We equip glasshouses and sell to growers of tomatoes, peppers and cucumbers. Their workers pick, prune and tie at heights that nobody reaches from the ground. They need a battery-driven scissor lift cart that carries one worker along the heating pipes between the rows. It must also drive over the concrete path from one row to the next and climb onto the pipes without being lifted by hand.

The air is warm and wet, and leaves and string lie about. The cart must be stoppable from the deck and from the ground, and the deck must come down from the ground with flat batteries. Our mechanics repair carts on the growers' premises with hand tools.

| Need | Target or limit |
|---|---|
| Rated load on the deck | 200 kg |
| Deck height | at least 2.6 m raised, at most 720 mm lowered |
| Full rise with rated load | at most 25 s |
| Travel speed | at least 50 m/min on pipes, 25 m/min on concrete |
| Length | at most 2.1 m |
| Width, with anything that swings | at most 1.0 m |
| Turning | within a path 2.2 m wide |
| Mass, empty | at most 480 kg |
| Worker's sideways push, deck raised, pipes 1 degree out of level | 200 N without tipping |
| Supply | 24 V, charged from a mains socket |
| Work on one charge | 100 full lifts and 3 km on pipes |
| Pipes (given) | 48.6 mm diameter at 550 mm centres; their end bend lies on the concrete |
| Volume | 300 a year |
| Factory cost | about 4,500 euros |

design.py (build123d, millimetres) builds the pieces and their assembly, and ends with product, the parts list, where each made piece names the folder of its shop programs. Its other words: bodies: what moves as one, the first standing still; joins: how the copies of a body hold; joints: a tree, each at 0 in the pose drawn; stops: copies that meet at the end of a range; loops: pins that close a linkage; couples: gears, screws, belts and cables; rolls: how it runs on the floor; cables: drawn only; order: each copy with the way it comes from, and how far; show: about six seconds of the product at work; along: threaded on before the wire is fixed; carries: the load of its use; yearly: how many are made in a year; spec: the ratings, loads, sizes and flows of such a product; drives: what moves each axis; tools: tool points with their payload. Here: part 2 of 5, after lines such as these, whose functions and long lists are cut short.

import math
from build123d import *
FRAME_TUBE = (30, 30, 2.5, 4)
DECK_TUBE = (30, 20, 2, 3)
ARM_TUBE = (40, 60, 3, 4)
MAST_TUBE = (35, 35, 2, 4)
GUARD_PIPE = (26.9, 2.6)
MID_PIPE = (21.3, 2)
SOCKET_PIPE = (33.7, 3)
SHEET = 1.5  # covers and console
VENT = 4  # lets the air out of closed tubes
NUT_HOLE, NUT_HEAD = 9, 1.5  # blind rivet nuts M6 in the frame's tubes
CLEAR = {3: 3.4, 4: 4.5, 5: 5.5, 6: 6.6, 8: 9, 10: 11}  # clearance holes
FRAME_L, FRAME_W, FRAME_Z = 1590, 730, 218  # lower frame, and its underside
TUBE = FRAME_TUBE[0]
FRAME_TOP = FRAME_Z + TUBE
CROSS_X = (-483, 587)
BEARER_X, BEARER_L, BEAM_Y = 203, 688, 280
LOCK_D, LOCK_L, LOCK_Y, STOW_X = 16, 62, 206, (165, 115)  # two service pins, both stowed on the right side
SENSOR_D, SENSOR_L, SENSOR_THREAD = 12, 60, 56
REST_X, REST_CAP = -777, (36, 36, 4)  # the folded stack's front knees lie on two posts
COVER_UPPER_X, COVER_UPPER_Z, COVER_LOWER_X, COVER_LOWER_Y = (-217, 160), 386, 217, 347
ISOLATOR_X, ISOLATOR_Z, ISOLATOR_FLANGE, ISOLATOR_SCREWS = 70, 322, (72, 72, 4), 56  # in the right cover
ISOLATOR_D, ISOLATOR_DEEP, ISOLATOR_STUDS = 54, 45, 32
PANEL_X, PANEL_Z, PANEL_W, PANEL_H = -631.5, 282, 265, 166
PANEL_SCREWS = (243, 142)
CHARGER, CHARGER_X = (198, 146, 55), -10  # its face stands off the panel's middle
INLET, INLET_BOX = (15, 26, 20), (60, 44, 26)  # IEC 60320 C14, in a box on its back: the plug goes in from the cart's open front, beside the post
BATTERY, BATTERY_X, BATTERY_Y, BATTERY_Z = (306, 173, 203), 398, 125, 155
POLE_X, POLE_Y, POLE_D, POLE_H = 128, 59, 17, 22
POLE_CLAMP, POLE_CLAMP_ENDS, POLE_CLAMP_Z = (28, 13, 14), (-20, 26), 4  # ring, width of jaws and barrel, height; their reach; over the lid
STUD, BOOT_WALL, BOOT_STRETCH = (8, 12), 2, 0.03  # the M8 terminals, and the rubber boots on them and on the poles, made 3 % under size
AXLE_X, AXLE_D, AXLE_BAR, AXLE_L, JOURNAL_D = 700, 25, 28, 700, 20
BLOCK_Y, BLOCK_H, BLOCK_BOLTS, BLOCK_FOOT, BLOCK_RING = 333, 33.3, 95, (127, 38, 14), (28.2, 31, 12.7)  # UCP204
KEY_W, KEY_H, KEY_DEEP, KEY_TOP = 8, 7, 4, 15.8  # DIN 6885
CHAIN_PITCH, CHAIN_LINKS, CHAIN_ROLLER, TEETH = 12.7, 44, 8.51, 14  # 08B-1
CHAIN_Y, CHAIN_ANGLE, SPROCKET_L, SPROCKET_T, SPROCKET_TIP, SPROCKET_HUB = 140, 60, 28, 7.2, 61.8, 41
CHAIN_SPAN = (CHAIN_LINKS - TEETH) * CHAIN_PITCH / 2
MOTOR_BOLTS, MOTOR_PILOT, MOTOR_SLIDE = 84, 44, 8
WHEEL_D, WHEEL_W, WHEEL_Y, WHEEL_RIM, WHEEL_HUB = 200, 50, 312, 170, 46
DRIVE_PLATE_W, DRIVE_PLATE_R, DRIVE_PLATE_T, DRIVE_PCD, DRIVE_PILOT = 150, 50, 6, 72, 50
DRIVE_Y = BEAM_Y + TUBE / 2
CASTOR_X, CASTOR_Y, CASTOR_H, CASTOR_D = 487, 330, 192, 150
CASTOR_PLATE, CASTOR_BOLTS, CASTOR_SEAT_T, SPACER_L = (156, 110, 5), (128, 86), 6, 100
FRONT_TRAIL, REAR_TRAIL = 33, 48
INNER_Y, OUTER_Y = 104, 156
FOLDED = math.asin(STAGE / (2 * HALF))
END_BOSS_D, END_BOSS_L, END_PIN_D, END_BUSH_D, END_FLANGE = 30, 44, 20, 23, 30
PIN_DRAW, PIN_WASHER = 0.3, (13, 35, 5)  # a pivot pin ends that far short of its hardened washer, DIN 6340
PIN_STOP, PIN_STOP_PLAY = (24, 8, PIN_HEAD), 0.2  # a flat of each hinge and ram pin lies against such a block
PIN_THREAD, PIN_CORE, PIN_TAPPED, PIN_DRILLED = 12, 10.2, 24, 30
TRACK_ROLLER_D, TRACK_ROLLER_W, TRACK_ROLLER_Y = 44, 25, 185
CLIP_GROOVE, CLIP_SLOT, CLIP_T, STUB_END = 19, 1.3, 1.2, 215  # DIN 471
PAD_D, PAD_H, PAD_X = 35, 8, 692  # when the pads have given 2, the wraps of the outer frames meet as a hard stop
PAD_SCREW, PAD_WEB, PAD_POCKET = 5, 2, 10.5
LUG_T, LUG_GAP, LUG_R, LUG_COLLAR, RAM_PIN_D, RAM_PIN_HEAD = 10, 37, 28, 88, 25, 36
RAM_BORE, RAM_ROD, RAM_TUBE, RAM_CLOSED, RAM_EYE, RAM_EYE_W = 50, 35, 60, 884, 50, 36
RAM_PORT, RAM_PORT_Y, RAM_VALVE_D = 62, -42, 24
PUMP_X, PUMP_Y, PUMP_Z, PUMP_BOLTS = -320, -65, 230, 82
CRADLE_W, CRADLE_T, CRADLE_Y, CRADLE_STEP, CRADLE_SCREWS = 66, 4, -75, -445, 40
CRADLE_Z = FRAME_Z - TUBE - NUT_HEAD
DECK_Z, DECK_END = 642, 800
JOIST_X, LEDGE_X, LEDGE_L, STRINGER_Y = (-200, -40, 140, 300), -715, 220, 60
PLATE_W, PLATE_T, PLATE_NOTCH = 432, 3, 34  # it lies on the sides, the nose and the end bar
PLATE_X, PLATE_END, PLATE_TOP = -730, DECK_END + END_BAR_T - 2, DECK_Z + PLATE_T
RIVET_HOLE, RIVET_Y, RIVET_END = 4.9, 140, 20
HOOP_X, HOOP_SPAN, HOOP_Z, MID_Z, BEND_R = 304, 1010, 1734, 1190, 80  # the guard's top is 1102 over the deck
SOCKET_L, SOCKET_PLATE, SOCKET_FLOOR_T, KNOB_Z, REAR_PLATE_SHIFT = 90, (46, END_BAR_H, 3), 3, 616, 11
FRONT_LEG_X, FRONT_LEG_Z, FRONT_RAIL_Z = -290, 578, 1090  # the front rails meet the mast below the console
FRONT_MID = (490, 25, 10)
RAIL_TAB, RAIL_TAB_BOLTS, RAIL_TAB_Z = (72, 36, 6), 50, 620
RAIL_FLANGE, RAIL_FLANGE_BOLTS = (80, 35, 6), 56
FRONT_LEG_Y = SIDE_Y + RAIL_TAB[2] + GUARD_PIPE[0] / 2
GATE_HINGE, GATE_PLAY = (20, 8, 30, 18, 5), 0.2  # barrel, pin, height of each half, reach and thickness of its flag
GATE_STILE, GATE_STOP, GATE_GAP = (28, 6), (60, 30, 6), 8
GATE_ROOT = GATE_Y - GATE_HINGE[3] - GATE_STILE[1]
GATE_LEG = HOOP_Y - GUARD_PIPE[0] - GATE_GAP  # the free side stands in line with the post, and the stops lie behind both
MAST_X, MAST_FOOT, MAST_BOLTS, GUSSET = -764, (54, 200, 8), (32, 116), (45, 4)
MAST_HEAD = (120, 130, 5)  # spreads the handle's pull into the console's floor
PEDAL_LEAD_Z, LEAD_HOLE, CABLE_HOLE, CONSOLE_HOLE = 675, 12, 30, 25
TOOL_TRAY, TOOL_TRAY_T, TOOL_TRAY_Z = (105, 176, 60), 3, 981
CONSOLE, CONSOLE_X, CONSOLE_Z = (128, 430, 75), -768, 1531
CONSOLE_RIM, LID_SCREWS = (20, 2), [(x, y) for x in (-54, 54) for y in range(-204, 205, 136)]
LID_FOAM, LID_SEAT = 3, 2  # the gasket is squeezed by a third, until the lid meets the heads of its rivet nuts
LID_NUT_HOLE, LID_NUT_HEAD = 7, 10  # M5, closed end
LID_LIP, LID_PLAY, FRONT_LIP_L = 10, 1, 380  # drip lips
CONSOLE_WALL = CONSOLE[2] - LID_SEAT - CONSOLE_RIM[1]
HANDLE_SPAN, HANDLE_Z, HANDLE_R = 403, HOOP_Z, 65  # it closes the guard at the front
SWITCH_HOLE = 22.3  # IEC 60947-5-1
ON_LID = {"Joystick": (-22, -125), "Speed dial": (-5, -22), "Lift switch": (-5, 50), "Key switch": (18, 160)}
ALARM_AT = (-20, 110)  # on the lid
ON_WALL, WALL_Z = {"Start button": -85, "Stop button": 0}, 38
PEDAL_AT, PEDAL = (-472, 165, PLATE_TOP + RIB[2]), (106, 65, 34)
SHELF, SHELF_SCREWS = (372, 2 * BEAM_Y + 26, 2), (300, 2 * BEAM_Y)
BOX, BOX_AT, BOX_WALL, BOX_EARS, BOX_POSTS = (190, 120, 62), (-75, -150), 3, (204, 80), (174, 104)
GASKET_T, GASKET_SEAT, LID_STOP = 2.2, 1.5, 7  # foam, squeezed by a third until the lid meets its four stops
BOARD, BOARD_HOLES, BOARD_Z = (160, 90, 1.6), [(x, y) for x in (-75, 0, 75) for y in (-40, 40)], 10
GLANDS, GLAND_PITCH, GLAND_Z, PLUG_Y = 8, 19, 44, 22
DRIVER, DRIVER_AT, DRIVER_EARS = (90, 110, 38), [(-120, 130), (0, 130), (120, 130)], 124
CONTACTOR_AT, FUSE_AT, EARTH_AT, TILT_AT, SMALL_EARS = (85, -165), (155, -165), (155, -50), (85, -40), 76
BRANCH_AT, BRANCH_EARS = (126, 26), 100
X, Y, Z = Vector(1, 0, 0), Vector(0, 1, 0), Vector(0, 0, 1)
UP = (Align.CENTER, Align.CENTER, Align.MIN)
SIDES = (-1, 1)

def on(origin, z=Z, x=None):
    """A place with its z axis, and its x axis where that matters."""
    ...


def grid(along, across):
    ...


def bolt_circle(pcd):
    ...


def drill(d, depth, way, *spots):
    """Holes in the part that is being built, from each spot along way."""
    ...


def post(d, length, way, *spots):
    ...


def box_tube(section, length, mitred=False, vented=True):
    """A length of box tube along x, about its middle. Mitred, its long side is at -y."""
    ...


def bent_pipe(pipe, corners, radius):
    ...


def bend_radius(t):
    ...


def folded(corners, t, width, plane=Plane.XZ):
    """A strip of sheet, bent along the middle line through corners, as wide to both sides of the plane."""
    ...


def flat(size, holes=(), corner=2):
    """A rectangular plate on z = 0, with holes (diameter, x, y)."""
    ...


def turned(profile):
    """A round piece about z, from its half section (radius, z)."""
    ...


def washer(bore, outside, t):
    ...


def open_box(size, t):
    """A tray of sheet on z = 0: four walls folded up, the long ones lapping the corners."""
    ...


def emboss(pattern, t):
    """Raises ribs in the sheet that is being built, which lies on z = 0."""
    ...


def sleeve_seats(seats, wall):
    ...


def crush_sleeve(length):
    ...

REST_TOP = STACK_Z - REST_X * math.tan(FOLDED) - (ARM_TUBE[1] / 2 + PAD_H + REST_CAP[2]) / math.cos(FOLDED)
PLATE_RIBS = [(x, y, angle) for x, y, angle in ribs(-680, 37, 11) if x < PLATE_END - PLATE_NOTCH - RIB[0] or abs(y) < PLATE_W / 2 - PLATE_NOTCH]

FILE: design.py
RIVETS = [(x, side * RIVET_Y) for x in JOIST_X for side in SIDES] + [(x, side * STRINGER_Y) for x in (LEDGE_X + DECK_TUBE[0] / 2 + RIVET_END, DECK_END - RIVET_END) for side in SIDES]


def make_tread_plate():
    with BuildPart() as plate:
        with BuildSketch():
            with Locations(((PLATE_X + PLATE_END) / 2, 0)):
                Rectangle(PLATE_END - PLATE_X, PLATE_W)
            with Locations(*[(PLATE_END, side * PLATE_W / 2) for side in SIDES]):
                Rectangle(2 * PLATE_NOTCH, 2 * PLATE_NOTCH, mode=Mode.SUBTRACT)
            with Locations(*RIVETS):
                Circle(RIVET_HOLE / 2, mode=Mode.SUBTRACT)
        extrude(amount=PLATE_T)
        emboss(PLATE_RIBS, PLATE_T)
    return plate.part


def make_socket_plate():
    return flat(SOCKET_PLATE)


def make_socket():
    """Its mouth is z = 0."""
    with BuildPart() as socket:
        with BuildSketch():
            Circle(SOCKET_PIPE[0] / 2)
            Circle(SOCKET_PIPE[0] / 2 - SOCKET_PIPE[1], mode=Mode.SUBTRACT)
        extrude(amount=-SOCKET_L)
        drill(CLEAR[10], SOCKET_PIPE[0], X, (0, 0, KNOB_Z - DECK_Z))
    return socket.part


def make_socket_floor():
    with BuildPart() as floor:
        with BuildSketch():
            Circle(SOCKET_PIPE[0] / 2 - 1)
            Circle(4, mode=Mode.SUBTRACT)  # drain
        extrude(amount=SOCKET_FLOOR_T)
    return floor.part


# ---------------------------------------------------------------- guards, mast and console

def hoop_corners(span, high):
    return [(-span / 2, 0, 0), (-span / 2, 0, high), (span / 2, 0, high), (span / 2, 0, 0)]


HOOP_FOOT = DECK_Z - SOCKET_L
HOOP_PATH = hoop_corners(HOOP_SPAN, HOOP_Z - HOOP_FOOT)
HANDLE_PATH = hoop_corners(HANDLE_SPAN, HANDLE_Z - CONSOLE_Z)
FLANGE_FACE = MAST_TUBE[0] / 2 + RAIL_FLANGE[2]


def front_rail_path(side):
    """Up from the deck, forward past the console, then down and in to the mast."""
    high, low, reach = HOOP_Z - FRONT_LEG_Z, FRONT_RAIL_Z - FRONT_LEG_Z, MAST_X - FRONT_LEG_X
    return [(0, 0, 0), (0, 0, high), (reach, 0, high), (reach, 0, low), (reach, side * (FLANGE_FACE - FRONT_LEG_Y), low)]


def make_side_hoop():
    return bent_pipe(GUARD_PIPE, HOOP_PATH, BEND_R)


MID_RAIL_L = HOOP_SPAN - 16


def make_mid_rail():
    with BuildPart() as rail:
        with BuildSketch(Plane.YZ):
            Circle(MID_PIPE[0] / 2)
            Circle(MID_PIPE[0] / 2 - MID_PIPE[1], mode=Mode.SUBTRACT)
        extrude(amount=MID_RAIL_L / 2, both=True)
        drill(GUARD_PIPE[0] + 0.1, 2 * MID_PIPE[0], Z, *[(end * HOOP_SPAN / 2, 0, -MID_PIPE[0]) for end in SIDES])  # notched to the hoop
        drill(VENT, MID_PIPE[0], -Z, (0, 0, 0))
    return rail.part


def make_left_front_rail():
    return bent_pipe(GUARD_PIPE, front_rail_path(-1), BEND_R)


def make_right_front_rail():
    return bent_pipe(GUARD_PIPE, front_rail_path(1), BEND_R)


def make_rail_tab():
    return flat(RAIL_TAB, [(CLEAR[8], end * RAIL_TAB_BOLTS / 2, 0) for end in SIDES])


def make_rail_flange():
    return flat(RAIL_FLANGE, [(CLEAR[8], end * RAIL_FLANGE_BOLTS / 2, 0) for end in SIDES], 5)


def make_front_mid_rail():
    return flat(FRONT_MID)


def make_gate():
    """From the stile's upper end, round the free side and back to the stile."""
    reach, high = GATE_ROOT + GATE_LEG, HOOP_Z - MID_Z
    pipe = bent_pipe(GUARD_PIPE, [(0, 0, 0), (0, -reach, 0), (0, -reach, -high), (0, 0, -high)], BEND_R)
    with BuildPart() as gate:
        add(pipe)
        drill(VENT, GUARD_PIPE[0], -Z, (0, -reach / 2, -high))
    return gate.part


def make_gate_stile():
    return flat((GATE_STILE[0], HOOP_Z - MID_Z + GUARD_PIPE[0], GATE_STILE[1]))


def make_gate_stop():
    return flat(GATE_STOP)


def make_gate_hinge():
    """The half on the post, with the pin, whose head keeps the other half on."""
    barrel, core, high, flag, t = GATE_HINGE
    top = high + 2 * GATE_PLAY
    with BuildPart() as half:
        post(barrel, high, -Z, (0, 0, 0))
        with Locations((0, flag / 2, -high / 2)):
            Box(t, flag, high)
        post(core, top, Z, (0, 0, 0))
        post(barrel - 4, 3, Z, (0, 0, top))
    return half.part


def make_gate_hinge_sleeve():
    """The half on the gate; the spring inside is drawn as part of it."""
    barrel, core, high, flag, t = GATE_HINGE
    with BuildPart() as half:
        post(barrel, high, Z, (0, 0, GATE_PLAY))
        with Locations((0, -flag / 2, GATE_PLAY + high / 2)):
            Box(t, flag, high)
        drill(core + 0.2, high + 1, Z, (0, 0, 0))
    return half.part


MAST_Z = DECK_Z + MAST_FOOT[2]
MAST_TOP = CONSOLE_Z - MAST_HEAD[2]
MAST_MID = (MAST_Z + MAST_TOP) / 2
MAST_SEATS = [((FRONT_RAIL_Z + end * RAIL_FLANGE_BOLTS / 2 - MAST_MID, side * MAST_TUBE[0] / 2, 0), side * Y) for end in SIDES for side in SIDES]


def make_mast():
    """Along x, top at +x; its +z face is toward the rider."""
    with BuildPart() as mast:
        add(box_tube(MAST_TUBE, MAST_TOP - MAST_Z, vented=False))
        sleeve_seats(MAST_SEATS, MAST_TUBE[2])
        drill(LEAD_HOLE, MAST_TUBE[1], Z, (PEDAL_LEAD_Z - MAST_MID, 0, 0))
    return mast.part


def make_mast_foot():
    return flat(MAST_FOOT, [(CABLE_HOLE, 0, 0)] + [(CLEAR[8], *spot) for spot in grid(*MAST_BOLTS)], 4)


def make_mast_head():
    return flat(MAST_HEAD, [(CABLE_HOLE, MAST_X - CONSOLE_X, 0)], 4)


def make_mast_sleeve():
    return crush_sleeve(MAST_TUBE[0])


def make_gusset():
    leg, t = GUSSET
    with BuildPart() as gusset:
        with BuildSketch():
            Polygon((5, 0), (leg, 0), (leg, 4), (4, leg), (0, leg), (0, 5), align=None)
        extrude(amount=t / 2, both=True)
    return gusset.part


def make_tool_tray():
    with BuildPart() as tray:
        add(open_box(TOOL_TRAY, TOOL_TRAY_T))
        drill(6, TOOL_TRAY_T, Z, (0, 0, 0))  # drain
    return tray.part


def make_console():
    """A channel. Its ends and its rim are welded on with unbroken seams, and dressed."""
    wall, mid = (CONSOLE[0] - SHEET) / 2, SHEET / 2
    with BuildPart() as tub:
        add(folded([(-wall, CONSOLE_WALL), (-wall, mid), (wall, mid), (wall, CONSOLE_WALL)], SHEET, CONSOLE[1] - 2 * SHEET))
        drill(CONSOLE_HOLE, SHEET, Z, (MAST_X - CONSOLE_X, 0, 0))
        drill(SWITCH_HOLE, SHEET, -X, *[(CONSOLE[0] / 2, y, WALL_Z) for y in ON_WALL.values()])
    return tub.part


def make_console_end():
    with BuildPart() as end:
        with BuildSketch() as outline:
            Rectangle(CONSOLE[0], CONSOLE_WALL, align=(Align.CENTER, Align.MIN))
            fillet(outline.vertices().group_by(Axis.Y)[0], SHEET + bend_radius(SHEET))
        extrude(amount=SHEET)
    return end.part


def console_frame(inset, hole, t):
    """A band that runs round the console's mouth and round each screw."""
    length, width, _ = CONSOLE
    band = CONSOLE_RIM[0] - inset
    with BuildPart() as frame:
        with BuildSketch():
            Rectangle(length - 2 * inset, width - 2 * inset)
            RectangleRounded(length - 2 * band, width - 2 * band, 5, mode=Mode.SUBTRACT)
            with Locations(*LID_SCREWS):
                Circle(hole / 2, mode=Mode.SUBTRACT)
        extrude(amount=t)
    return frame.part


def make_console_rim():
    return console_frame(0, LID_NUT_HOLE, CONSOLE_RIM[1])


def make_console_lid():
    """Its lips hang round the rim; the front one stops short of the handle's legs."""
    mid, low = SHEET / 2, SHEET - LID_LIP
    x, y = (size / 2 + LID_PLAY + mid for size in CONSOLE[:2])
    length, width = (2 * (wall - mid - bend_radius(SHEET)) for wall in (x, y))
    with BuildPart() as lid:
        add(folded([(-y, low), (-y, mid), (y, mid), (y, low)], SHEET, length, Plane.YZ))
        add(folded([(-x, low), (-x, mid), (x, mid), (x, low)], SHEET, width))
        with Locations(*[(-length / 2, side * (FRONT_LIP_L + width) / 4, 0) for side in SIDES]):
            Box(LID_LIP, (width - FRONT_LIP_L) / 2, 2 * LID_LIP, align=(Align.MAX, Align.CENTER, Align.CENTER), mode=Mode.SUBTRACT)
        drill(CLEAR[5], SHEET, Z, *LID_SCREWS)
        drill(SWITCH_HOLE, SHEET, Z, *ON_LID.values(), ALARM_AT)
    return lid.part


def make_handle():
    return bent_pipe(GUARD_PIPE, HANDLE_PATH, HANDLE_R)


def make_control_board():
    return flat(BOARD, [(3.2, *spot) for spot in BOARD_HOLES], 0)


# ---------------------------------------------------------------- standard parts

HEXAGON = {4: (7, 2.8, 3.2, 5), 6: (10, 4, 5.2, 7), 8: (13, 5.3, 6.8, 9.2), 10: (16, 6.4, 8.4, 11.4), 12: (18, 7.5, 6, 6)}  # flats, head, nut, nut with its insert
NUT_THREAD = (-4.2, -10.7)  # of a rivet nut
PAN = {3: (5.6, 2.4), 4: (8, 3.1), 5: (9.5, 3.7)}


def hexagon(flats, high):
    with BuildPart() as head:
        add(turned([(0, 0), (flats / 2, 0), (0.58 * flats, 0.06 * flats), (0.58 * flats, high - 0.06 * flats), (flats / 2 - 0.1, high), (0, high)]))
        with BuildSketch():
            RegularPolygon(flats / 2, 6, major_radius=False)
        extrude(amount=high, mode=Mode.INTERSECT)
    return head.part


def shank(d, length):
    return turned([(0, -length), (d / 2 - 0.5, -length), (d / 2, 0.5 - length), (d / 2, 0), (0, 0)])


def hex_bolt(d, length):
    with BuildPart() as bolt:
        add(hexagon(*HEXAGON[d][:2]))
        add(shank(d, length))
    return bolt.part


def lock_nut(d):
    flats, _, high, top = HEXAGON[d]
    with BuildPart() as nut:
        add(hexagon(flats, high))
        if top > high:
            with Locations((0, 0, high)):
                Cone(0.47 * flats, 0.4 * flats, top - high, align=UP)
        drill(d, top, Z, (0, 0, 0))
    return nut.part


def weld_nut(d, flats, high):
    with BuildPart() as nut:
        with BuildSketch():
            RegularPolygon(flats / 2, 6, major_radius=False)
            Circle(d / 2, mode=Mode.SUBTRACT)
        extrude(amount=high)
    return nut.part


def pan_screw(d, length):
    head, high = PAN[d]
    with BuildPart() as screw:
        add(turned([(0, 0), (head / 2, 0), (head / 2, 0.45 * high), (0.3 * head, high), (0, high)]))
        add(shank(d, length))
        with Locations((0, 0, high)):
            Box(0.5 * head, 0.12 * head, high, mode=Mode.SUBTRACT)
            Box(0.12 * head, 0.5 * head, high, mode=Mode.SUBTRACT)
    return screw.part


def socket_screw(d, length, head=0):
    """A cap screw, or without a head a set screw."""
    with BuildPart() as screw:
        add(shank(d, length))
        if head:
            add(turned([(0, 0), (head / 2, 0), (head / 2, 0.9 * d), (0.44 * head, d), (0, d)]))
        with BuildSketch(Plane.XY.offset(d if head else 0)):
            RegularPolygon(5 * d / 12 if head else d / 4, 6, major_radius=False)
        extrude(amount=-min(d, length) / 2, mode=Mode.SUBTRACT)
    return screw.part


def make_rivet():
    grip = PLATE_T + DECK_TUBE[2]
    return turned([(1.5, 2), (3.3, 1.6), (5, 0.7), (5, 0), (2.4, 0), (2.4, -grip), (3.5, -grip - 1.9), (2.6, -grip - 4.8), (0, -grip - 4.8), (0, 0.6), (1.5, 0.6)])


def make_rivet_nut():
    """As set in the frame's tube, whose face is z = 0."""
    wall, r = FRAME_TUBE[2], NUT_HOLE / 2 - 0.05
    return turned([(3.6, NUT_HEAD), (6.5, NUT_HEAD), (6.5, 0), (r, 0), (r, -wall), (6, -wall), (6, -wall - 1.6), (r, -wall - 1.6), (r, NUT_THREAD[1]), (3, NUT_THREAD[1]), (3, NUT_THREAD[0]), (3.6, NUT_THREAD[0])])


LID_NUT_THREAD = (-1, -10)


def make_lid_nut():
    """As set in the console's rim, whose face is z = 0; its end is closed."""
    wall, r, head, (mouth, floor) = CONSOLE_RIM[1], LID_NUT_HOLE / 2 - 0.05, LID_NUT_HEAD / 2, LID_NUT_THREAD
    return turned([(2.9, LID_SEAT), (head, LID_SEAT), (head, 0), (r, 0), (r, -wall), (4.7, -wall), (4.7, -wall - 1.4), (r, -wall - 1.4), (r, floor - 2), (0, floor - 2),
                   (0, floor), (2.5, floor), (2.5, mouth), (2.9, mouth)])


def flanged_bush(bore, outside, flange, length, t):
    """Drawn as pressed in: loose, its wrapped shell is some hundredths larger than the H7 seat."""
    tip = t - length
    return turned([(bore / 2, tip), (outside / 2 - 0.2, tip), (outside / 2, tip + 0.6), (outside / 2, 0), (flange / 2, 0), (flange / 2, t), (bore / 2 + 1, t), (bore / 2, t - 1)])


def make_roller_bush():
    return washer(END_PIN_D, END_BUSH_D, TRACK_ROLLER_W)


def make_circlip():
    with BuildPart() as ring:
        with BuildSketch():
            with Locations((0, 0.5)):
                Circle(11.6)
            with Locations((0, -10.5)):
                RectangleRounded(11.6, 5.4, 1)
            Circle(CLIP_GROOVE / 2, mode=Mode.SUBTRACT)
            with Locations((0, -10)):
                Rectangle(3.6, 10, mode=Mode.SUBTRACT)
            with Locations((-3.8, -11), (3.8, -11)):
                Circle(1, mode=Mode.SUBTRACT)
        extrude(amount=CLIP_T)
    return ring.part


def parallel_key(length):
    with BuildPart() as key:
        with BuildSketch():
            SlotOverall(length, KEY_W)
        extrude(amount=KEY_H)
    return key.part


def make_pivot_cap():
    """Pushed over a bolt's head, down to its washer at z = 0."""
    with BuildPart() as cap:
        Cylinder(PIN_WASHER[1] / 2, 10, align=UP)
        fillet(cap.edges().sort_by(Axis.Z)[-1], 3)
        with BuildSketch():
            RegularPolygon(HEXAGON[PIN_THREAD][0] / 2, 6, major_radius=False)
        extrude(amount=7.6, mode=Mode.SUBTRACT)
    return cap.part


def make_rest_pad():
    bore, pocket = CLEAR[PAD_SCREW] / 2, PAD_POCKET / 2
    return turned([(bore, 0), (PAD_D / 2, 0), (PAD_D / 2 - 1, PAD_H), (pocket, PAD_H), (pocket, PAD_WEB), (bore, PAD_WEB)])


PLUG_GRIP = 0.06  # the plugs' ribs, a millimetre larger than the tube's bore, are drawn as one bent-over skin


def tube_plug(section):
    w, h, wall, corner = section
    inside = (w - 2 * wall + PLUG_GRIP, h - 2 * wall + PLUG_GRIP)
    with BuildPart() as plug:
        add(flat((w, h, 3), corner=corner))
        with BuildSketch():
            RectangleRounded(*inside, corner - wall)
            Rectangle(inside[0] - 5, inside[1] - 5, mode=Mode.SUBTRACT)
        extrude(amount=-13)
    return plug.part


def make_pipe_plug():
    r, inside = GUARD_PIPE[0] / 2, (GUARD_PIPE[0] + PLUG_GRIP) / 2 - GUARD_PIPE[1]
    return turned([(0, 3), (r - 2, 3), (r, 1), (r, 0), (inside, 0), (inside, -11), (inside - 1, -12), (inside - 2.5, -12), (inside - 2.5, 0), (0, 0)])


def grommet(hole, bore, outside, wall, high=2):
    """In a wall under z = 0; high is how far it stands out, as a sleeve."""
    b, h, r = bore / 2, hole / 2, outside / 2
    return turned([(b, -wall - 2), (r - 1, -wall - 2), (r, -wall), (h, -wall), (h, 0), (r, 0), (b + 2, high), (b, high)])


def make_gland():
    with BuildPart() as gland:
        add(hexagon(15, 14))
        add(shank(12, 7))
        with Locations((0, 0, 14)):
            Cone(7.2, 5, 7, align=UP)
        drill(7.2, 28, Z, (0, 0, -7))
    return gland.part


def beside_arm(d):
    """From an arm's middle to that of a cable or hose that lies along its side."""
    return (ARM_TUBE[0] + d) / 2 + 0.1


def cable_tie(d, off):
    """Round an arm, whose axis is x, and round the cable or hose beside it."""
    with BuildPart() as tie:
        with BuildSketch(Plane.YZ) as band:
            RectangleRounded(*ARM_TUBE[:2], ARM_TUBE[3])
            with Locations((beside_arm(d), off)):
                Circle(d / 2)
            inside = make_hull()
            offset(amount=1.1)
            add(inside, mode=Mode.SUBTRACT)
        extrude(amount=2.4, both=True)
    return tie.part


P_CLIP_D = 7  # diameter of the cable, pipe or hose that it holds
P_CLIP_W = 12  # width of the steel band
P_CLIP_T = 0.8  # thickness of the band
P_CLIP_LINER = 1.5  # thickness of the rubber under the band
P_CLIP_BEND = 1.5  # inner radius of the upper leg's bend
P_CLIP_HOLE = 5.3  # screw hole
P_CLIP_HX = 12.0  # from the bundle's axis to the screw
P_CLIP_END = 18.0  # from the bundle's axis to the legs' end
P_CLIP_RUN = 4.36  # straight rubber on the lower leg
P_CLIP_ARC = 278  # how far the rubber goes round the loop
P_CLIP_WIDE = 14.4  # width over the rubber


def make_p_clip_band():
    r, b = P_CLIP_D / 2 + P_CLIP_LINER + P_CLIP_T / 2, P_CLIP_BEND + P_CLIP_T / 2  # to the middle of the band: the loop, the upper leg's bend
    zl, zu = r + P_CLIP_T / 2, 1.5 * P_CLIP_T + 0.2
    fall = math.asin((zl - zu - b) / (r + b))
    xb = (r + b) * math.cos(fall)
    deg = math.degrees(fall)
    with BuildPart() as band:
        with BuildLine(Plane.XZ) as path:
            Line((P_CLIP_END, P_CLIP_T / 2), (0, P_CLIP_T / 2))
            CenterArc((0, zl), r, -90, -270 - deg)
            CenterArc((xb, zu + b), b, 180 - deg, 90 + deg)
            Line((xb, zu), (P_CLIP_END, zu))
        with BuildSketch(Plane(origin=(P_CLIP_END, 0, P_CLIP_T / 2), x_dir=(0, 1, 0), z_dir=(-1, 0, 0))):
            Rectangle(P_CLIP_W, P_CLIP_T)
        sweep(path=path.line)
        with Locations((P_CLIP_HX, 0)):
            Cylinder(P_CLIP_HOLE / 2, 10, mode=Mode.SUBTRACT)
        fillet(band.edges().filter_by(Axis.Z).group_by(Axis.X)[-1], 0.4 * P_CLIP_W)  # the legs' rounded ends
    return band.part


def make_p_clip_liner():
    r = P_CLIP_D / 2 + P_CLIP_LINER  # the band's inside
    zl = r + P_CLIP_T
    with BuildPart() as liner:
        with BuildSketch(Plane.YZ) as channel:  # a channel that grips the band's edges
            with Locations((0, (P_CLIP_T + P_CLIP_LINER - 0.8) / 2)):
                Rectangle(P_CLIP_WIDE, P_CLIP_T + P_CLIP_LINER + 0.8)
            with Locations((0, P_CLIP_T / 2)):
                Rectangle(P_CLIP_W + 0.1, P_CLIP_T + 0.1, mode=Mode.SUBTRACT)
            with Locations((0, -0.5)):
                Rectangle(P_CLIP_W - 4, 1.2, mode=Mode.SUBTRACT)
        extrude(amount=P_CLIP_RUN)
        revolve(channel.sketch, axis=Axis((0, 0, zl), (0, 1, 0)), revolution_arc=P_CLIP_ARC)
        split(bisect_by=Plane.XY)  # the screw presses the lips flat on the face below
    return liner.part


CLIP_HIGH, CLIP_LEG = P_CLIP_D / 2 + P_CLIP_LINER + P_CLIP_T, 2 * P_CLIP_T + 0.2


def make_lock_pin():
    with BuildPart() as lock:
        add(shank(LOCK_D, LOCK_L))
        add(turned([(0, 0), (11, 0), (11, 3), (7, 6), (11, 12), (9, 15), (0, 15)]))
    return lock.part


def make_star_knob():
    with BuildPart() as knob:
        with BuildSketch(Plane.XY.offset(17)) as star:
            Circle(25)
            with PolarLocations(28, 7):
                Circle(7.5, mode=Mode.SUBTRACT)
            fillet(star.vertices(), 3)
        extrude(amount=17)
        fillet(knob.faces().sort_by(Axis.Z)[-1].edges(), 2.5)
        Cylinder(9, 17, align=UP)
        add(shank(10, 20))
    return knob.part


# ---------------------------------------------------------------- bought units: running gear

def make_pillow_block():
    """Foot on z = 0, shaft along y."""
    hub = 31.7
    with BuildPart() as housing:
        add(flat(BLOCK_FOOT, corner=11))
        with BuildSketch(Plane.XZ):
            with Locations((0, BLOCK_H)):
                Circle(hub)
            Polygon((-35.5, 7), (35.5, 7), (hub, BLOCK_H), (-hub, BLOCK_H), align=None)
        extrude(amount=10, both=True)
        with Locations(Pos(0, 0, BLOCK_H) * Rot(0, 40, 0)):
            Cylinder(3, hub + 7, align=UP)  # grease nipple
        drill(BLOCK_RING[0] + 0.1, 40, Y, (0, -20, BLOCK_H))
        for side in SIDES:
            drill(42, 12, side * Y, (0, side * 8.5, BLOCK_H))
        with BuildSketch():
            with GridLocations(BLOCK_BOLTS, 0, 2, 1):
                SlotOverall(18, 13)
        extrude(amount=BLOCK_FOOT[2], mode=Mode.SUBTRACT)
    return housing.part


GRUB_AT = BLOCK_RING[1] - 4.8


def make_bearing_ring():
    with BuildPart() as ring:
        add(washer(JOURNAL_D, *BLOCK_RING[:2]))
        drill(6, JOURNAL_D, X, (0, 0, GRUB_AT))
    return ring.part


def sprocket(bore, key, key_top):
    """The teeth lie about z = 0; a gap and the keyway point along +x."""
    pitch_r, tip, hub, half = CHAIN_PITCH / 2 / math.sin(math.pi / TEETH), SPROCKET_TIP / 2, SPROCKET_HUB / 2, SPROCKET_T / 2
    seat = 0.505 * CHAIN_ROLLER
    with BuildPart() as wheel:
        add(turned([(0, -half), (tip - 6, -half), (tip, 1.6 - half), (tip, half - 1.6), (tip - 6, half), (hub, half), (hub, SPROCKET_L - half), (0, SPROCKET_L - half)]))
        with BuildSketch(Plane.XY.offset(-half)):
            with PolarLocations(pitch_r, TEETH):
                Circle(seat)
                Polygon((-0.39 * seat, -0.92 * seat), (4, -6.4), (4, 6.4), (-0.39 * seat, 0.92 * seat), align=None)
        extrude(amount=SPROCKET_T, mode=Mode.SUBTRACT)
        drill(bore, SPROCKET_L, Z, (0, 0, -half))
        with Locations((key_top / 2, 0, -half)):
            Box(key_top, key, SPROCKET_L, align=UP, mode=Mode.SUBTRACT)
        drill(6, 25, X, (0, 0, SPROCKET_L / 2))
    return wheel.part


def make_chain():
    """A closed loop round sprockets at x = 0 and x = CHAIN_SPAN."""
    r, run = CHAIN_PITCH / 2 / math.sin(math.pi / TEETH), CHAIN_SPAN / CHAIN_PITCH
    half = [Vector(k * CHAIN_PITCH, r) if k < run else Vector(CHAIN_SPAN, 0) + Vector(0, r).rotate(Axis.Z, (run - k) * 360 / TEETH) for k in range(CHAIN_LINKS // 2)]
    pins = half + [Vector(CHAIN_SPAN, 0) - p for p in half]
    with BuildPart() as chain:
        with BuildSketch(Plane.XY.offset(3.9), Plane.XY.offset(-7.2)):
            with Locations(*pins):
                Circle(5.9)
            with Locations((CHAIN_SPAN / 2, 0)):
                SlotCenterToCenter(CHAIN_SPAN, 2 * r + 8)
                SlotCenterToCenter(CHAIN_SPAN, 2 * r - 9, mode=Mode.SUBTRACT)
        extrude(amount=3.3)
        with Locations(*pins):
            Cylinder(CHAIN_ROLLER / 2, 7.8)
    return chain.part


MOTOR_GLAND = (53, 0, -90)


def make_rail_gearmotor():
    """Flange on z = 0: gearbox, motor and brake behind it."""
    with BuildPart() as case:
        with BuildSketch():
            RectangleRounded(104, 104, 10)
        extrude(amount=-70)
        post(MOTOR_PILOT, 4, Z, (0, 0, 0))
        post(90, 130, -Z, (0, 0, -70))
        post(80, 45, -Z, (0, 0, -200))
        post(6, 70, -Y, (0, 0, -225))  # the brake's hand release
        post(18, MOTOR_GLAND[0], X, (0, 0, MOTOR_GLAND[2]))  # cable entry
        drill(20.1, 44, -Z, (0, 0, 4))
        drill(8, 18, -Z, *[(x, y, 0) for x, y in grid(MOTOR_BOLTS, MOTOR_BOLTS)])
    return case.part


def make_rail_motor_shaft():
    with BuildPart() as shaft:
        add(turned([(0, -39.9), (10, -39.9), (10, 44), (9, 45), (0, 45)]))
        with Locations((10, 0, 31)):
            Box(5, 6, 24)  # key
    return shaft.part


WHEEL_SEAT = WHEEL_Y - DRIVE_Y


def make_wheel_gearmotor():
    """Flange on z = 0: planetary gearbox, motor and brake behind it."""
    with BuildPart() as case:
        add(turned([(0, -212), (36, -212), (38, -210), (38, -175), (40, -175), (40, -70), (45, -70), (45, 0), (DRIVE_PILOT / 2, 0), (DRIVE_PILOT / 2, 4.5), (DRIVE_PILOT / 2 - 0.5, 5), (0, 5)]))
        post(18, 48, X, (0, 0, -160))  # cable entry
        post(8, 130, -X, (0, 0, -195))  # the brake's hand release: it latches, so that the cart can be pushed
        post(18, 30, -X, (-110, 0, -195))  # its grip
        drill(32.1, 45, -Z, (0, 0, 5))
        drill(8, 16, -Z, *[(x, y, 0) for x, y in bolt_circle(DRIVE_PCD)])
    return case.part


def make_wheel_motor_shaft():
    end = WHEEL_SEAT + WHEEL_HUB - 1
    with BuildPart() as shaft:
        add(turned([(0, -39.9), (16, -39.9), (16, WHEEL_SEAT), (12.5, WHEEL_SEAT), (12.5, end - 1), (11.5, end), (6, end), (6, end - 28), (0, end - 28)]))
        with Locations((12.5, 0, (WHEEL_SEAT + end) / 2)):
            Box(6, KEY_W, 36)  # key
    return shaft.part


def tyre(outside, inside, width, edge, z=0):
    with BuildPart() as ring:
        with Locations((0, 0, z)):
            add(washer(inside, outside, width))
        fillet(ring.edges().filter_by(GeomType.CIRCLE).filter_by(lambda e: e.radius > inside / 2 + 1), edge)
    return ring.part


def make_wheel_tyre():
    return tyre(WHEEL_D, WHEEL_RIM, WHEEL_W, 7)


def make_wheel_centre():
    rim, face = WHEEL_RIM / 2, WHEEL_W - 8
    with BuildPart() as centre:
        add(turned([(12.5, 0), (24, 0), (26, face - 8), (rim - 8, face - 8), (rim - 6, 0), (rim, 0), (rim, WHEEL_W), (rim - 6, WHEEL_W), (rim - 14, face), (24, face), (22, WHEEL_HUB), (12.5, WHEEL_HUB)]))
        with Locations((KEY_TOP / 2, 0, 0)):
            Box(KEY_TOP, KEY_W, WHEEL_W, align=UP, mode=Mode.SUBTRACT)
        drill(9, WHEEL_W, Z, *[(x, y, 0) for x, y in bolt_circle(76)])
    return centre.part


CROWN_Z, FORK_IN, CASTOR_AXLE_Z = -20, 24, CASTOR_D / 2 - CASTOR_H  # from the plate's top


def make_castor_plate():
    t = CASTOR_PLATE[2]
    with BuildPart() as plate:
        with Locations((0, 0, -t)):
            add(flat(CASTOR_PLATE, [(CLEAR[10], *spot) for spot in grid(*CASTOR_BOLTS)], 10))
        add(turned([(0, CROWN_Z - 8), (11, CROWN_Z - 8), (14, CROWN_Z - 4.1), (8, CROWN_Z - 4.1), (8, -12), (42, -12), (36, -t), (0, -t)]))  # race and king pin
    return plate.part

def fork(legs, trail):
    """A pressed fork under its race, cut to the outline legs; the wheel trails at +x."""
    wall = FORK_IN + 2
    with BuildPart() as bracket:
        add(folded([(-wall, -CASTOR_H), (-wall, CROWN_Z - 2), (wall, CROWN_Z - 2), (wall, -CASTOR_H)], 4, 2 * CASTOR_D, Plane.YZ))
        with BuildSketch(Plane.XZ):
            Polygon(*legs, align=None)
            with Locations((trail, CASTOR_AXLE_Z)):
                Circle(18)
        extrude(amount=2 * wall, both=True, mode=Mode.INTERSECT)
        add(turned([(0, CROWN_Z), (36, CROWN_Z), (42, -12.1), (0, -12.1)]))
        drill(16.1, 30, -Z, (0, 0, 0))
        post(12, 2 * wall, Y, (trail, -wall, CASTOR_AXLE_Z))
        with Locations(*[on((trail, side * (wall + 2), CASTOR_AXLE_Z), side * Y) for side in SIDES]):
            add(hexagon(18, 7))
    return bracket.part


def make_front_castor_fork():
    return fork([(-28, CROWN_Z), (-26, -45), (FRONT_TRAIL - 16, CASTOR_AXLE_Z - 8), (FRONT_TRAIL + 17, CASTOR_AXLE_Z + 6), (32, -45), (30, CROWN_Z)], FRONT_TRAIL)


def make_rear_castor_fork():
    """Its legs swing on a spring in the box ahead of the swivel; legs, spring and crown are drawn as one piece, at their loaded height"""
    with BuildPart() as bracket:
        add(fork([(-32, CROWN_Z), (-26, -44), (-66, -46), (-72, -54), (-72, -88), (-22, -98), (REAR_TRAIL - 10, CASTOR_AXLE_Z - 15), (REAR_TRAIL + 11, CASTOR_AXLE_Z + 14), (24, -76), (26, -44), (34, CROWN_Z)], REAR_TRAIL))
        with Locations((-70, 0, -71)):
            Box(4, 2 * FORK_IN, 34)
        post(34, 34, X, (-68, 0, -66))  # spring
        for side in SIDES:
            post(16, 4, side * Y, (-4, side * (FORK_IN + 4), -58), (-6, side * (FORK_IN + 4), -84))  # pivot rivets
    return bracket.part


def make_front_castor_wheel():
    r, hub = CASTOR_D / 2, FORK_IN - 0.2
    half = [(6.05, hub), (14, hub), (16, 14), (32, 14), (35, 19), (47, 19), (47, 4), (55, 4), (55, 20), (r - 5, 20), (r - 1.5, 17), (r, 12)]
    return turned([(x, -z) for x, z in half] + half[::-1])


def make_rear_castor_tyre():
    return tyre(CASTOR_D, 120, 40, 7, -20)


def make_rear_castor_wheel():
    with BuildPart() as centre:
        Cylinder(60, 40)
        Cylinder(54, 40, mode=Mode.SUBTRACT)
        with PolarLocations(37, 6):
            Box(40, 9, 28)
        Cylinder(22, 2 * FORK_IN - 0.4)
        Hole(6.05)
    return centre.part


# ---------------------------------------------------------------- bought units: hydraulics

RAM_NECK, RAM_BASE, RAM_GLAND, RAM_PISTON = 38, 16, 50, 44


def ram_eye(way):
    """An eye about y at the origin, with its neck along way."""
    with BuildPart() as eye:
        post(RAM_EYE, RAM_EYE_W, Y, (0, -RAM_EYE_W / 2, 0))
        with Locations((0, 0, way * RAM_NECK / 2)):
            Box(0.8 * RAM_EYE, RAM_EYE_W, RAM_NECK)
        drill(RAM_PIN_D + 0.1, RAM_EYE_W, Y, (0, -RAM_EYE_W / 2, 0))
    return eye.part


def make_ram_barrel():
    """Along z from its pin; the hose-burst valve stands on the -y side, with its port toward -x."""
    r, mouth, floor, gland = RAM_TUBE / 2, RAM_CLOSED - RAM_NECK - 12, RAM_NECK + RAM_BASE, RAM_ROD / 2 + 0.05
    with BuildPart() as barrel:
        add(turned([(0, RAM_NECK), (r - 2, RAM_NECK), (r, RAM_NECK + 2), (r, mouth - 2), (r - 2, mouth), (gland, mouth), (gland, mouth - RAM_GLAND), (RAM_BORE / 2, mouth - RAM_GLAND), (RAM_BORE / 2, floor), (0, floor)]))
        add(ram_eye(1))
        post(RAM_VALVE_D, RAM_VALVE_D + 4, -Y, (0, 4 - r, RAM_PORT))
        drill(8, -RAM_PORT_Y - r + 12, Y, (0, RAM_PORT_Y - 4, RAM_PORT))
        drill(6, RAM_VALVE_D / 2, -X, (0, RAM_PORT_Y, RAM_PORT))
    return barrel.part


def make_ram_rod():
    """Along z up to its pin, the origin."""
    tail, piston = RAM_NECK + RAM_BASE - RAM_CLOSED, RAM_BORE / 2 - 0.05
    with BuildPart() as rod:
        add(turned([(0, tail), (piston, tail), (piston, tail + RAM_PISTON), (RAM_ROD / 2, tail + RAM_PISTON), (RAM_ROD / 2, -RAM_NECK), (0, -RAM_NECK)]))
        add(ram_eye(-1))
    return rod.part


PUMP_FOOT = CRADLE_Z - PUMP_Z  # the manifold's underside, from the unit's axis
PUMP_TIES = [(side, (end * x, 25 * side, 0)) for side, x in ((-1, 30), (1, 44)) for end in SIDES]  # the M6 screws of motor and tank
RELAY_STUDS = [(end * 10, -126, 64) for end in SIDES]


def make_pump_manifold():
    with BuildPart() as block:
        with Locations((0, 0, PUMP_FOOT)):
            Box(104, 50, 50 - PUMP_FOOT, align=UP)
        post(36, 44, -X, (-52, 0, 18))  # lowering valve
        post(16, 58, -X, (-52, 0, 18))  # the anchor of its pull cable
        post(18, 22, X, (52, 0, 22))  # relief valve
        post(22, 12, Z, (15, 0, 50))  # pressure port, G1/4
        drill(8, 20, -Z, (15, 0, 62))
        for side, spot in PUMP_TIES:
            drill(6, 14, -side * Y, spot)
        drill(10, 20, Z, *[(end * PUMP_BOLTS / 2, 0, PUMP_FOOT) for end in SIDES])
    return block.part


def make_pump_motor():
    with BuildPart() as motor:
        post(80, 140, -Y, (0, -25, 0))
        post(70, 8, -Y, (0, -165, 0))
        post(6, 10, Y, *[spot for side, spot in PUMP_TIES if side < 0])
        post(44, 56, -Y, (0, -70, 58))  # start relay
        post(*STUD, -Y, *RELAY_STUDS)
        post(8, 52, Z, (0, -152, 0))  # the motor's minus stud
    return motor.part


def make_pump_cap():
    with BuildPart() as cap:
        post(76, 14, -Y, (0, -165, 0))
        fillet(cap.edges().sort_by(Axis.Y)[0], 4)
        post(24, 2, -Y, (0, -179, 0))
        drill(70, 11, -Y, (0, -165, 0))
    return cap.part


def make_oil_tank():
    with BuildPart() as tank:
        post(114, 260, Y, (0, 25, 0))
        fillet(tank.edges().sort_by(Axis.Y)[-1], 14)
        post(120, 10, Y, (0, 27, 0))  # band clamp
        post(30, 78, Z, (0, 250, 0))  # filler and breather
        drill(108, 240, Y, (0, 30, 0))
        post(6, 10, -Y, *[spot for side, spot in PUMP_TIES if side > 0])
    return tank.part


# ---------------------------------------------------------------- bought units: electrics

def make_battery():
    length, width, high = BATTERY
    with BuildPart() as battery:
        add(flat((length - 6, width - 6, high), corner=6))
        with Locations((0, 0, high - 26)):
            add(flat((length, width, 26), corner=6))  # lid
        with Locations(*[(end * (length / 2 - 32), 0, z) for end in SIDES for z in range(20, 160, 22)]):
            Box(44, width, 8)  # ribs
        post(POLE_D, POLE_H, Z, *[(end * POLE_X, POLE_Y, high) for end in SIDES])
    return battery.part


def pole_outline(grow):
    """Of a pole clamp: the ring, its jaws at -x and its barrel at +x."""
    (ring, width, _), (tail, mouth) = POLE_CLAMP, POLE_CLAMP_ENDS
    with BuildSketch() as outline:
        Circle(ring / 2 + grow)
        with Locations(((tail + mouth) / 2, 0)):
            RectangleRounded(mouth - tail + 2 * grow, width + 2 * grow, 2 + grow)
    return outline.sketch


def make_pole_clamp():
    """Drawn without the bolt across its jaws"""
    with BuildPart() as clamp:
        extrude(pole_outline(0), amount=POLE_CLAMP[2])
        drill(POLE_D, POLE_CLAMP[2], Z, (0, 0, 0))
        Box(POLE_CLAMP[0], 1.5, POLE_CLAMP[2], align=(Align.MAX, Align.CENTER, Align.MIN), mode=Mode.SUBTRACT)
    return clamp.part


def make_pole_boot():
    """Covers clamp and post down to the battery's lid, z = 0; the cable leaves by a slit at +x."""
    cable_z = POLE_CLAMP_Z + POLE_CLAMP[2] / 2
    with BuildPart() as boot:
        extrude(pole_outline(BOOT_WALL), amount=POLE_H + BOOT_WALL)
        extrude(pole_outline(-BOOT_STRETCH * POLE_CLAMP[0] / 2), amount=POLE_H, mode=Mode.SUBTRACT)
        with BuildSketch(Plane.YZ):
            SlotCenterToCenter(2 * cable_z, 9, rotation=90)
        extrude(amount=2 * POLE_CLAMP[0], mode=Mode.SUBTRACT)
    return boot.part


def make_stud_boot():
    """Covers a terminal from its foot, z = 0, up onto the cable; the lug and nut in it are left out"""
    grip, top = (1 - BOOT_STRETCH) * STUD[0] / 2, STUD[1]
    return turned([(7.5, 0), (9.5, 0), (9.5, top), (6.5, top + 6), (4.6, top + 6), (4.6, top), (grip, top), (grip, top - 4), (7.5, top - 4)])


def make_charger():
    """Its two ears lie on z = 0, about the panel's middle."""
    width, high, deep = CHARGER
    with BuildPart() as charger:
        with BuildSketch(Plane.XY.offset(7)):
            with Locations((CHARGER_X, 0)):
                RectangleRounded(width, high, 8)
        extrude(amount=-deep)
        fillet(charger.faces().sort_by(Axis.Z)[-1].edges(), 2)
        add(flat((PANEL_W - 2, PANEL_H - 4, 2), [(CLEAR[6], *spot) for spot in grid(*PANEL_SCREWS)]))
        with Locations((CHARGER_X - width / 2, 14, 7 - deep - INLET_BOX[2] / 2)):
            Box(*INLET_BOX, align=(Align.MIN, Align.CENTER, Align.CENTER))
            Box(*INLET, align=(Align.MIN, Align.CENTER, Align.CENTER), mode=Mode.SUBTRACT)  # mains inlet
    return charger.part


BOX_ROOM = (BOX[0] - 2 * BOX_WALL, BOX[1] - 2 * BOX_WALL - 2)


def make_control_box():
    length, width, high = BOX
    with BuildPart() as box:
        add(flat((length, width, high - GASKET_SEAT), corner=6))
        add(flat((BOX_EARS[0] + 12, BOX_EARS[1] + 20, BOX_WALL), [(CLEAR[4], *spot) for spot in grid(*BOX_EARS)]))
        with Locations((0, 0, BOX_WALL)):
            add(flat((*BOX_ROOM, high), corner=3), mode=Mode.SUBTRACT)
        for d, top in ((12, high - GASKET_SEAT), (LID_STOP, high)):
            post(d, top, Z, *[(x, y, 0) for x, y in grid(*BOX_POSTS)])
        post(7, BOARD_Z, Z, *[(x, y, 0) for x, y in BOARD_HOLES])
        drill(4, 12, -Z, *[(x, y, high) for x, y in grid(*BOX_POSTS)])
        drill(3, 7, -Z, *[(x, y, BOARD_Z) for x, y in BOARD_HOLES])
        drill(12, BOX_WALL + 1, -Y, *[(x, width / 2, GLAND_Z) for x in GLAND_X])
    return box.part


GLAND_X = [(k - (GLANDS - 1) / 2) * GLAND_PITCH for k in range(GLANDS)]


def make_box_gasket():
    """At its free thickness; it runs round each screw."""
    with BuildPart() as gasket:
        with BuildSketch():
            RectangleRounded(*BOX[:2], 6)
            RectangleRounded(*BOX_ROOM, 3, mode=Mode.SUBTRACT)
            with Locations(*grid(*BOX_POSTS)):
                Circle(6)
                Circle(LID_STOP / 2, mode=Mode.SUBTRACT)
        extrude(amount=GASKET_T)
    return gasket.part


def make_box_lid():
    return flat((*BOX[:2], BOX_WALL), [(CLEAR[4], *spot) for spot in grid(*BOX_POSTS)], 6)


def eared(size, ears, studs=(), stud=STUD):
    """A case on a foot with two screw holes, and its terminal studs (x, y) on top."""
    with BuildPart() as case:
        add(flat((min(size[0], 40), ears + 12, 3), [(CLEAR[4], 0, end * ears / 2) for end in SIDES]))
        add(flat(size, corner=4))
        if studs:
            post(*stud, Z, *[(x, y, size[2]) for x, y in studs])
    return case.part


DRIVER_STUDS = [(-30, -40), (-30, -15), (30, -40), (30, 10)]  # plus, minus, motor plug, signal plug
CONTACTOR, FUSE, EARTH, TILT, TWO_STUDS = (52, 56, 66), (32, 60, 28), (26, 60, 16), (44, 56, 30), [(0, -17), (0, 17)]


def make_driver():
    return eared(DRIVER, DRIVER_EARS, DRIVER_STUDS, (12, 8))


def make_contactor():
    return eared(CONTACTOR, SMALL_EARS, TWO_STUDS)


def make_fuse():
    return eared(FUSE, SMALL_EARS, TWO_STUDS)


def make_minus_bar():
    return eared(EARTH, SMALL_EARS, TWO_STUDS)


BRANCH, BRANCH_WELL, BRANCH_SPAN, BRANCH_PITCH = (36, 84, 40), (9, 10), 18, 16


def make_branch_fuses():
    """Five fuses, each between two terminals that lie deep in their wells; the inputs of the drivers' three are linked inside."""
    with BuildPart() as holder:
        add(eared(BRANCH, BRANCH_EARS))
        drill(*BRANCH_WELL, -Z, *[(end * BRANCH_SPAN / 2, way * BRANCH_PITCH, BRANCH[2]) for way in range(-2, 3) for end in SIDES])
    return holder.part


def make_tilt_switch():
    return eared(TILT, SMALL_EARS)


def make_sensor():
    return turned([(0, 0), (SENSOR_D / 2, 0), (SENSOR_D / 2, SENSOR_THREAD), (4, SENSOR_L), (0, SENSOR_L)])


BEZEL_H, SWITCH_DEEP = 9, 47


def make_bezel():
    """The front of a 22 mm panel device, on z = 0."""
    return turned([(0, -13), (11, -13), (11, 0), (14.8, 0), (14.8, BEZEL_H - 1), (13.8, BEZEL_H), (9.1, BEZEL_H), (9.1, 2.5), (10.4, 2.5), (10.4, 0), (0, 0)])


def make_contact_block():
    """Fixing ring and contacts, behind a panel of SHEET."""
    with BuildPart() as block:
        post(29, 13, -Z, (0, 0, -SHEET))
        with Locations((0, 0, -SWITCH_DEEP)):
            add(flat((30, 38, SWITCH_DEEP - 14)))
        drill(22, 14, -Z, (0, 0, 0))
    return block.part


ISOLATOR_TERMINALS = [(end * ISOLATOR_STUDS / 2, 0, -ISOLATOR_DEEP) for end in SIDES]


def make_isolator():
    """Its flange lies on z = 0; the body goes through the sheet, and has two M8 studs on its back."""
    with BuildPart() as case:
        add(flat(ISOLATOR_FLANGE, [(CLEAR[4], *spot) for spot in grid(ISOLATOR_SCREWS, ISOLATOR_SCREWS)], 8))
        post(ISOLATOR_D, ISOLATOR_DEEP + BEZEL_H, -Z, (0, 0, BEZEL_H))
        post(*STUD, -Z, *ISOLATOR_TERMINALS)
        add(turned([(0, 0), (10.4, 0), (10.4, 2.5), (9.1, 2.5), (9.1, BEZEL_H), (0, BEZEL_H)]), mode=Mode.SUBTRACT)  # the grip's bearing
    return case.part


PANEL_NUT = 8


def make_panel_nut():
    """Behind a panel of SHEET."""
    with BuildPart() as nut:
        with Locations((0, 0, -SHEET - PANEL_NUT)):
            add(weld_nut(22, 27, PANEL_NUT))
    return nut.part


def make_indicator():
    """A 22 mm panel device that only shows or sounds."""
    return turned([(0, -SWITCH_DEEP), (10, -SWITCH_DEEP), (10, -13), (11, -13), (11, 0), (14.8, 0), (14.8, BEZEL_H - 3), (12, BEZEL_H), (0, BEZEL_H)])


PULL_DEEP = 40


def make_lowering_pull():
    """The panel end of the pull cable."""
    return turned([(0, -PULL_DEEP), (6, -PULL_DEEP), (6, -13), (11, -13), (11, 0), (14.8, 0), (14.8, 3), (13.8, 4), (4.05, 4), (4.05, -28), (0, -28)])


def make_pull_grip():
    with BuildPart() as grip:
        post(14, 56, X, (-28, 0, 26))
        fillet(grip.edges().filter_by(GeomType.CIRCLE), 3)
        post(8, 52, Z, (0, 0, -26))
        post(12, 4, Z, (0, 0, 4.1))  # the collar that it rests on
    return grip.part


def make_stop_head():
    with BuildPart() as head:
        post(40, 19, Z, (0, 0, 20))
        fillet(head.edges().sort_by(Axis.Z)[-1], 9)
        post(18, 15, Z, (0, 0, 5))
    return head.part


def make_start_cap():
    return turned([(0, 3), (9, 3), (9, BEZEL_H + 3), (13, BEZEL_H + 3), (13, 18), (11, 20), (0, 20)])


def turning_knob(d, high, wing):
    """A knob in a bezel, with a wing (length, thickness, height) on top."""
    with BuildPart() as knob:
        post(18, BEZEL_H + 1, Z, (0, 0, 0.1))
        post(20.5, 2.3, Z, (0, 0, 0.1))  # the collar that keeps it in
        post(d, high, Z, (0, 0, BEZEL_H + 0.5))
        with BuildSketch(Plane.XZ):
            with Locations((0, BEZEL_H + (high + wing[2]) / 2 + 0.5)):
                RectangleRounded(wing[0], high + wing[2], 3)
        extrude(amount=wing[1] / 2, both=True)
    return knob.part


JOYSTICK_Z = 12


def make_joystick_boot():
    with BuildPart() as boot:
        add(turned([(0, -13), (11, -13), (11, 0), (24, 0), (24, 7), (17, 13), (16, 19), (11, 23), (9, 29), (8, 29), (0, 29)]))
        with Locations((0, 0, JOYSTICK_Z)):
            Sphere(8.05, mode=Mode.SUBTRACT)
            Cone(3.2, 8.4, 17, align=UP, mode=Mode.SUBTRACT)
    return boot.part


def make_joystick_lever():
    with BuildPart() as lever:
        add(turned([(0, JOYSTICK_Z), (3, JOYSTICK_Z), (3, 46), (7, 49), (8.5, 82), (6, 87), (0, 87)]))
        with Locations((0, 0, JOYSTICK_Z)):
            Sphere(8)
    return lever.part


PEDAL_PIN = (10 - PEDAL[0] / 2, 0, 22)


def make_pedal_base():
    length, width, high = PEDAL
    with BuildPart() as base:
        add(flat((length - 4, width - 4, 9), corner=6))
        with Locations((14 - length / 2, 0, 0)):
            Box(20, width - 9, high - 8, align=UP)
        with Locations((6, 0, 0)):
            Box(length - 28, width - 12, 24, align=UP)
        post(4, width - 1, Y, (PEDAL_PIN[0], 0.5 - width / 2, PEDAL_PIN[2]))
        post(12, 20, -X, (6 - length / 2, 0, 16))  # cable sleeve
    return base.part


def make_pedal():
    length, width, high = PEDAL
    with BuildPart() as pedal:
        with BuildSketch(Plane.XY.offset(12)):
            RectangleRounded(length, width, 9)
        extrude(amount=high - 12)
        fillet(pedal.faces().sort_by(Axis.Z)[-1].edges(), 6)
        add(flat((length - 3, width - 3, high - 4), corner=8), mode=Mode.SUBTRACT)
        with Locations((-length / 2, 0, 0)):
            Box(10, 14, 24, align=UP, mode=Mode.SUBTRACT)
        drill(4.1, width, Y, (PEDAL_PIN[0], -width / 2, PEDAL_PIN[2]))
    return pedal.part


# ---------------------------------------------------------------- where each copy lies, what holds it, and how it comes in

PLACES, BODIES, JOINS, JOINTS, ORDER = {}, {"chassis": []}, [], [], []
NAME = {-1: "left", 1: "right"}


def xyz(v):
    return [round(c, 5) for c in Vector(v)]


def spun(x, y, z, angle=0):
    return Location((x, y, z), (0, 0, angle))


def sided(x, side, y, z):
    """For a piece drawn for the left side: on the right it lies turned about."""
    return spun(x, side * y, z, 90 + 90 * side)


def outward(x, side, y, z):
    """On a side wall: z points out and y up."""
    return on((x, side * y, z), side * Y, -side * X)


def place(piece, body, at):
    PLACES.setdefault(piece, []).append(at)
    BODIES.setdefault(body, []).append(f"{piece}-{len(PLACES[piece])}")
    return BODIES[body][-1]


def bring(steps, copies, *moves, **words):
    """A step of the assembly; its moves lead from the place outward."""
    steps.append({"put": copies, **words, **({"path": [xyz(move) for move in moves]} if moves[1:] else {"from": xyz(moves[0].normalized()), "travel": round(moves[0].length)})})


def fit(steps, piece, body, at, *moves, to=(), by="weld"):
    """One copy; without moves it comes in along its own z."""
    copy = place(piece, body, at)
    bring(steps, [copy], *(moves or [40 * at.z_axis.direction]))
    JOINS.extend([copy, other, by] for other in to)
    return copy


def fit_group(steps, name, inner, *moves, **words):
    steps.append({"group": name, "steps": inner})
    bring(steps, ["@" + name], *moves, **words)


def fit_all(steps, piece, body, places, travel=40):
    """Copies that come in side by side, along their z."""
    copies = [place(piece, body, at) for at in places]
    bring(steps, copies, travel * places[0].z_axis.direction)
    return copies


def bolts(steps, body, d, length, places, grip=0, washer=0):
    """Hexagon bolts, with a washer of that thickness under each head, and a lock nut behind the grip."""
    for at in places:
        out = at.z_axis.direction
        if washer:
            fit(steps, f"Washer M{d}", body, at, 10 * out)
        fit(steps, f"Bolt M{d}x{length}", body, at * Pos(0, 0, washer), (length + 1) * out)
        if grip:
            fit(steps, f"Lock nut M{d}", body, at * Location((0, 0, -grip), (180, 0, 0)), (grip + washer - length - 1) * out)


def hinge(name, base, at, axis, **words):
    JOINTS.append({"name": name, "type": "hinge", "on": base, "moves": name, "at": xyz(at), "axis": xyz(axis), **words})


COVER_NUTS = [Pos(x, y, FRAME_TOP) for x, y in grid(2 * COVER_LOWER_X, 2 * COVER_LOWER_Y)]
SHELF_NUTS = [Pos(x, y, FRAME_Z) for x, y in grid(*SHELF_SCREWS)]
CRADLE_NUTS = [on((x, CRADLE_Y + s * CRADLE_SCREWS / 2, z), -Z) for x, z in ((CROSS_X[0], FRAME_Z), (-BEARER_X, FRAME_Z - TUBE)) for s in SIDES]


def into_nuts(nuts, t):
    """Bolts through a sheet that lies on the heads of rivet nuts."""
    bolts(ORDER, "chassis", 6, 16, [at * Pos(0, 0, NUT_HEAD + t) for at in nuts])


RESTS = {s: Location((REST_X, s * OUTER_Y, REST_TOP), (0, math.degrees(FOLDED), 0)) for s in SIDES}


def pin_stop(steps, body, lug, spot, out, way, flats):
    """On a lug's face, beside the head of the pin at spot."""
    fit(steps, "Pin stop", body, on(spot + (flats / 2 + PIN_STOP_PLAY + PIN_STOP[1] / 2) * way, out, way.cross(out)), 10 * out, to=[lug])


def rest_pad(steps, body, at):
    fit(steps, "Rest pad", body, at, 20 * at.z_axis.direction)
    fit(steps, "Screw M5x8", body, at * Pos(0, 0, PAD_WEB), 20 * at.z_axis.direction)
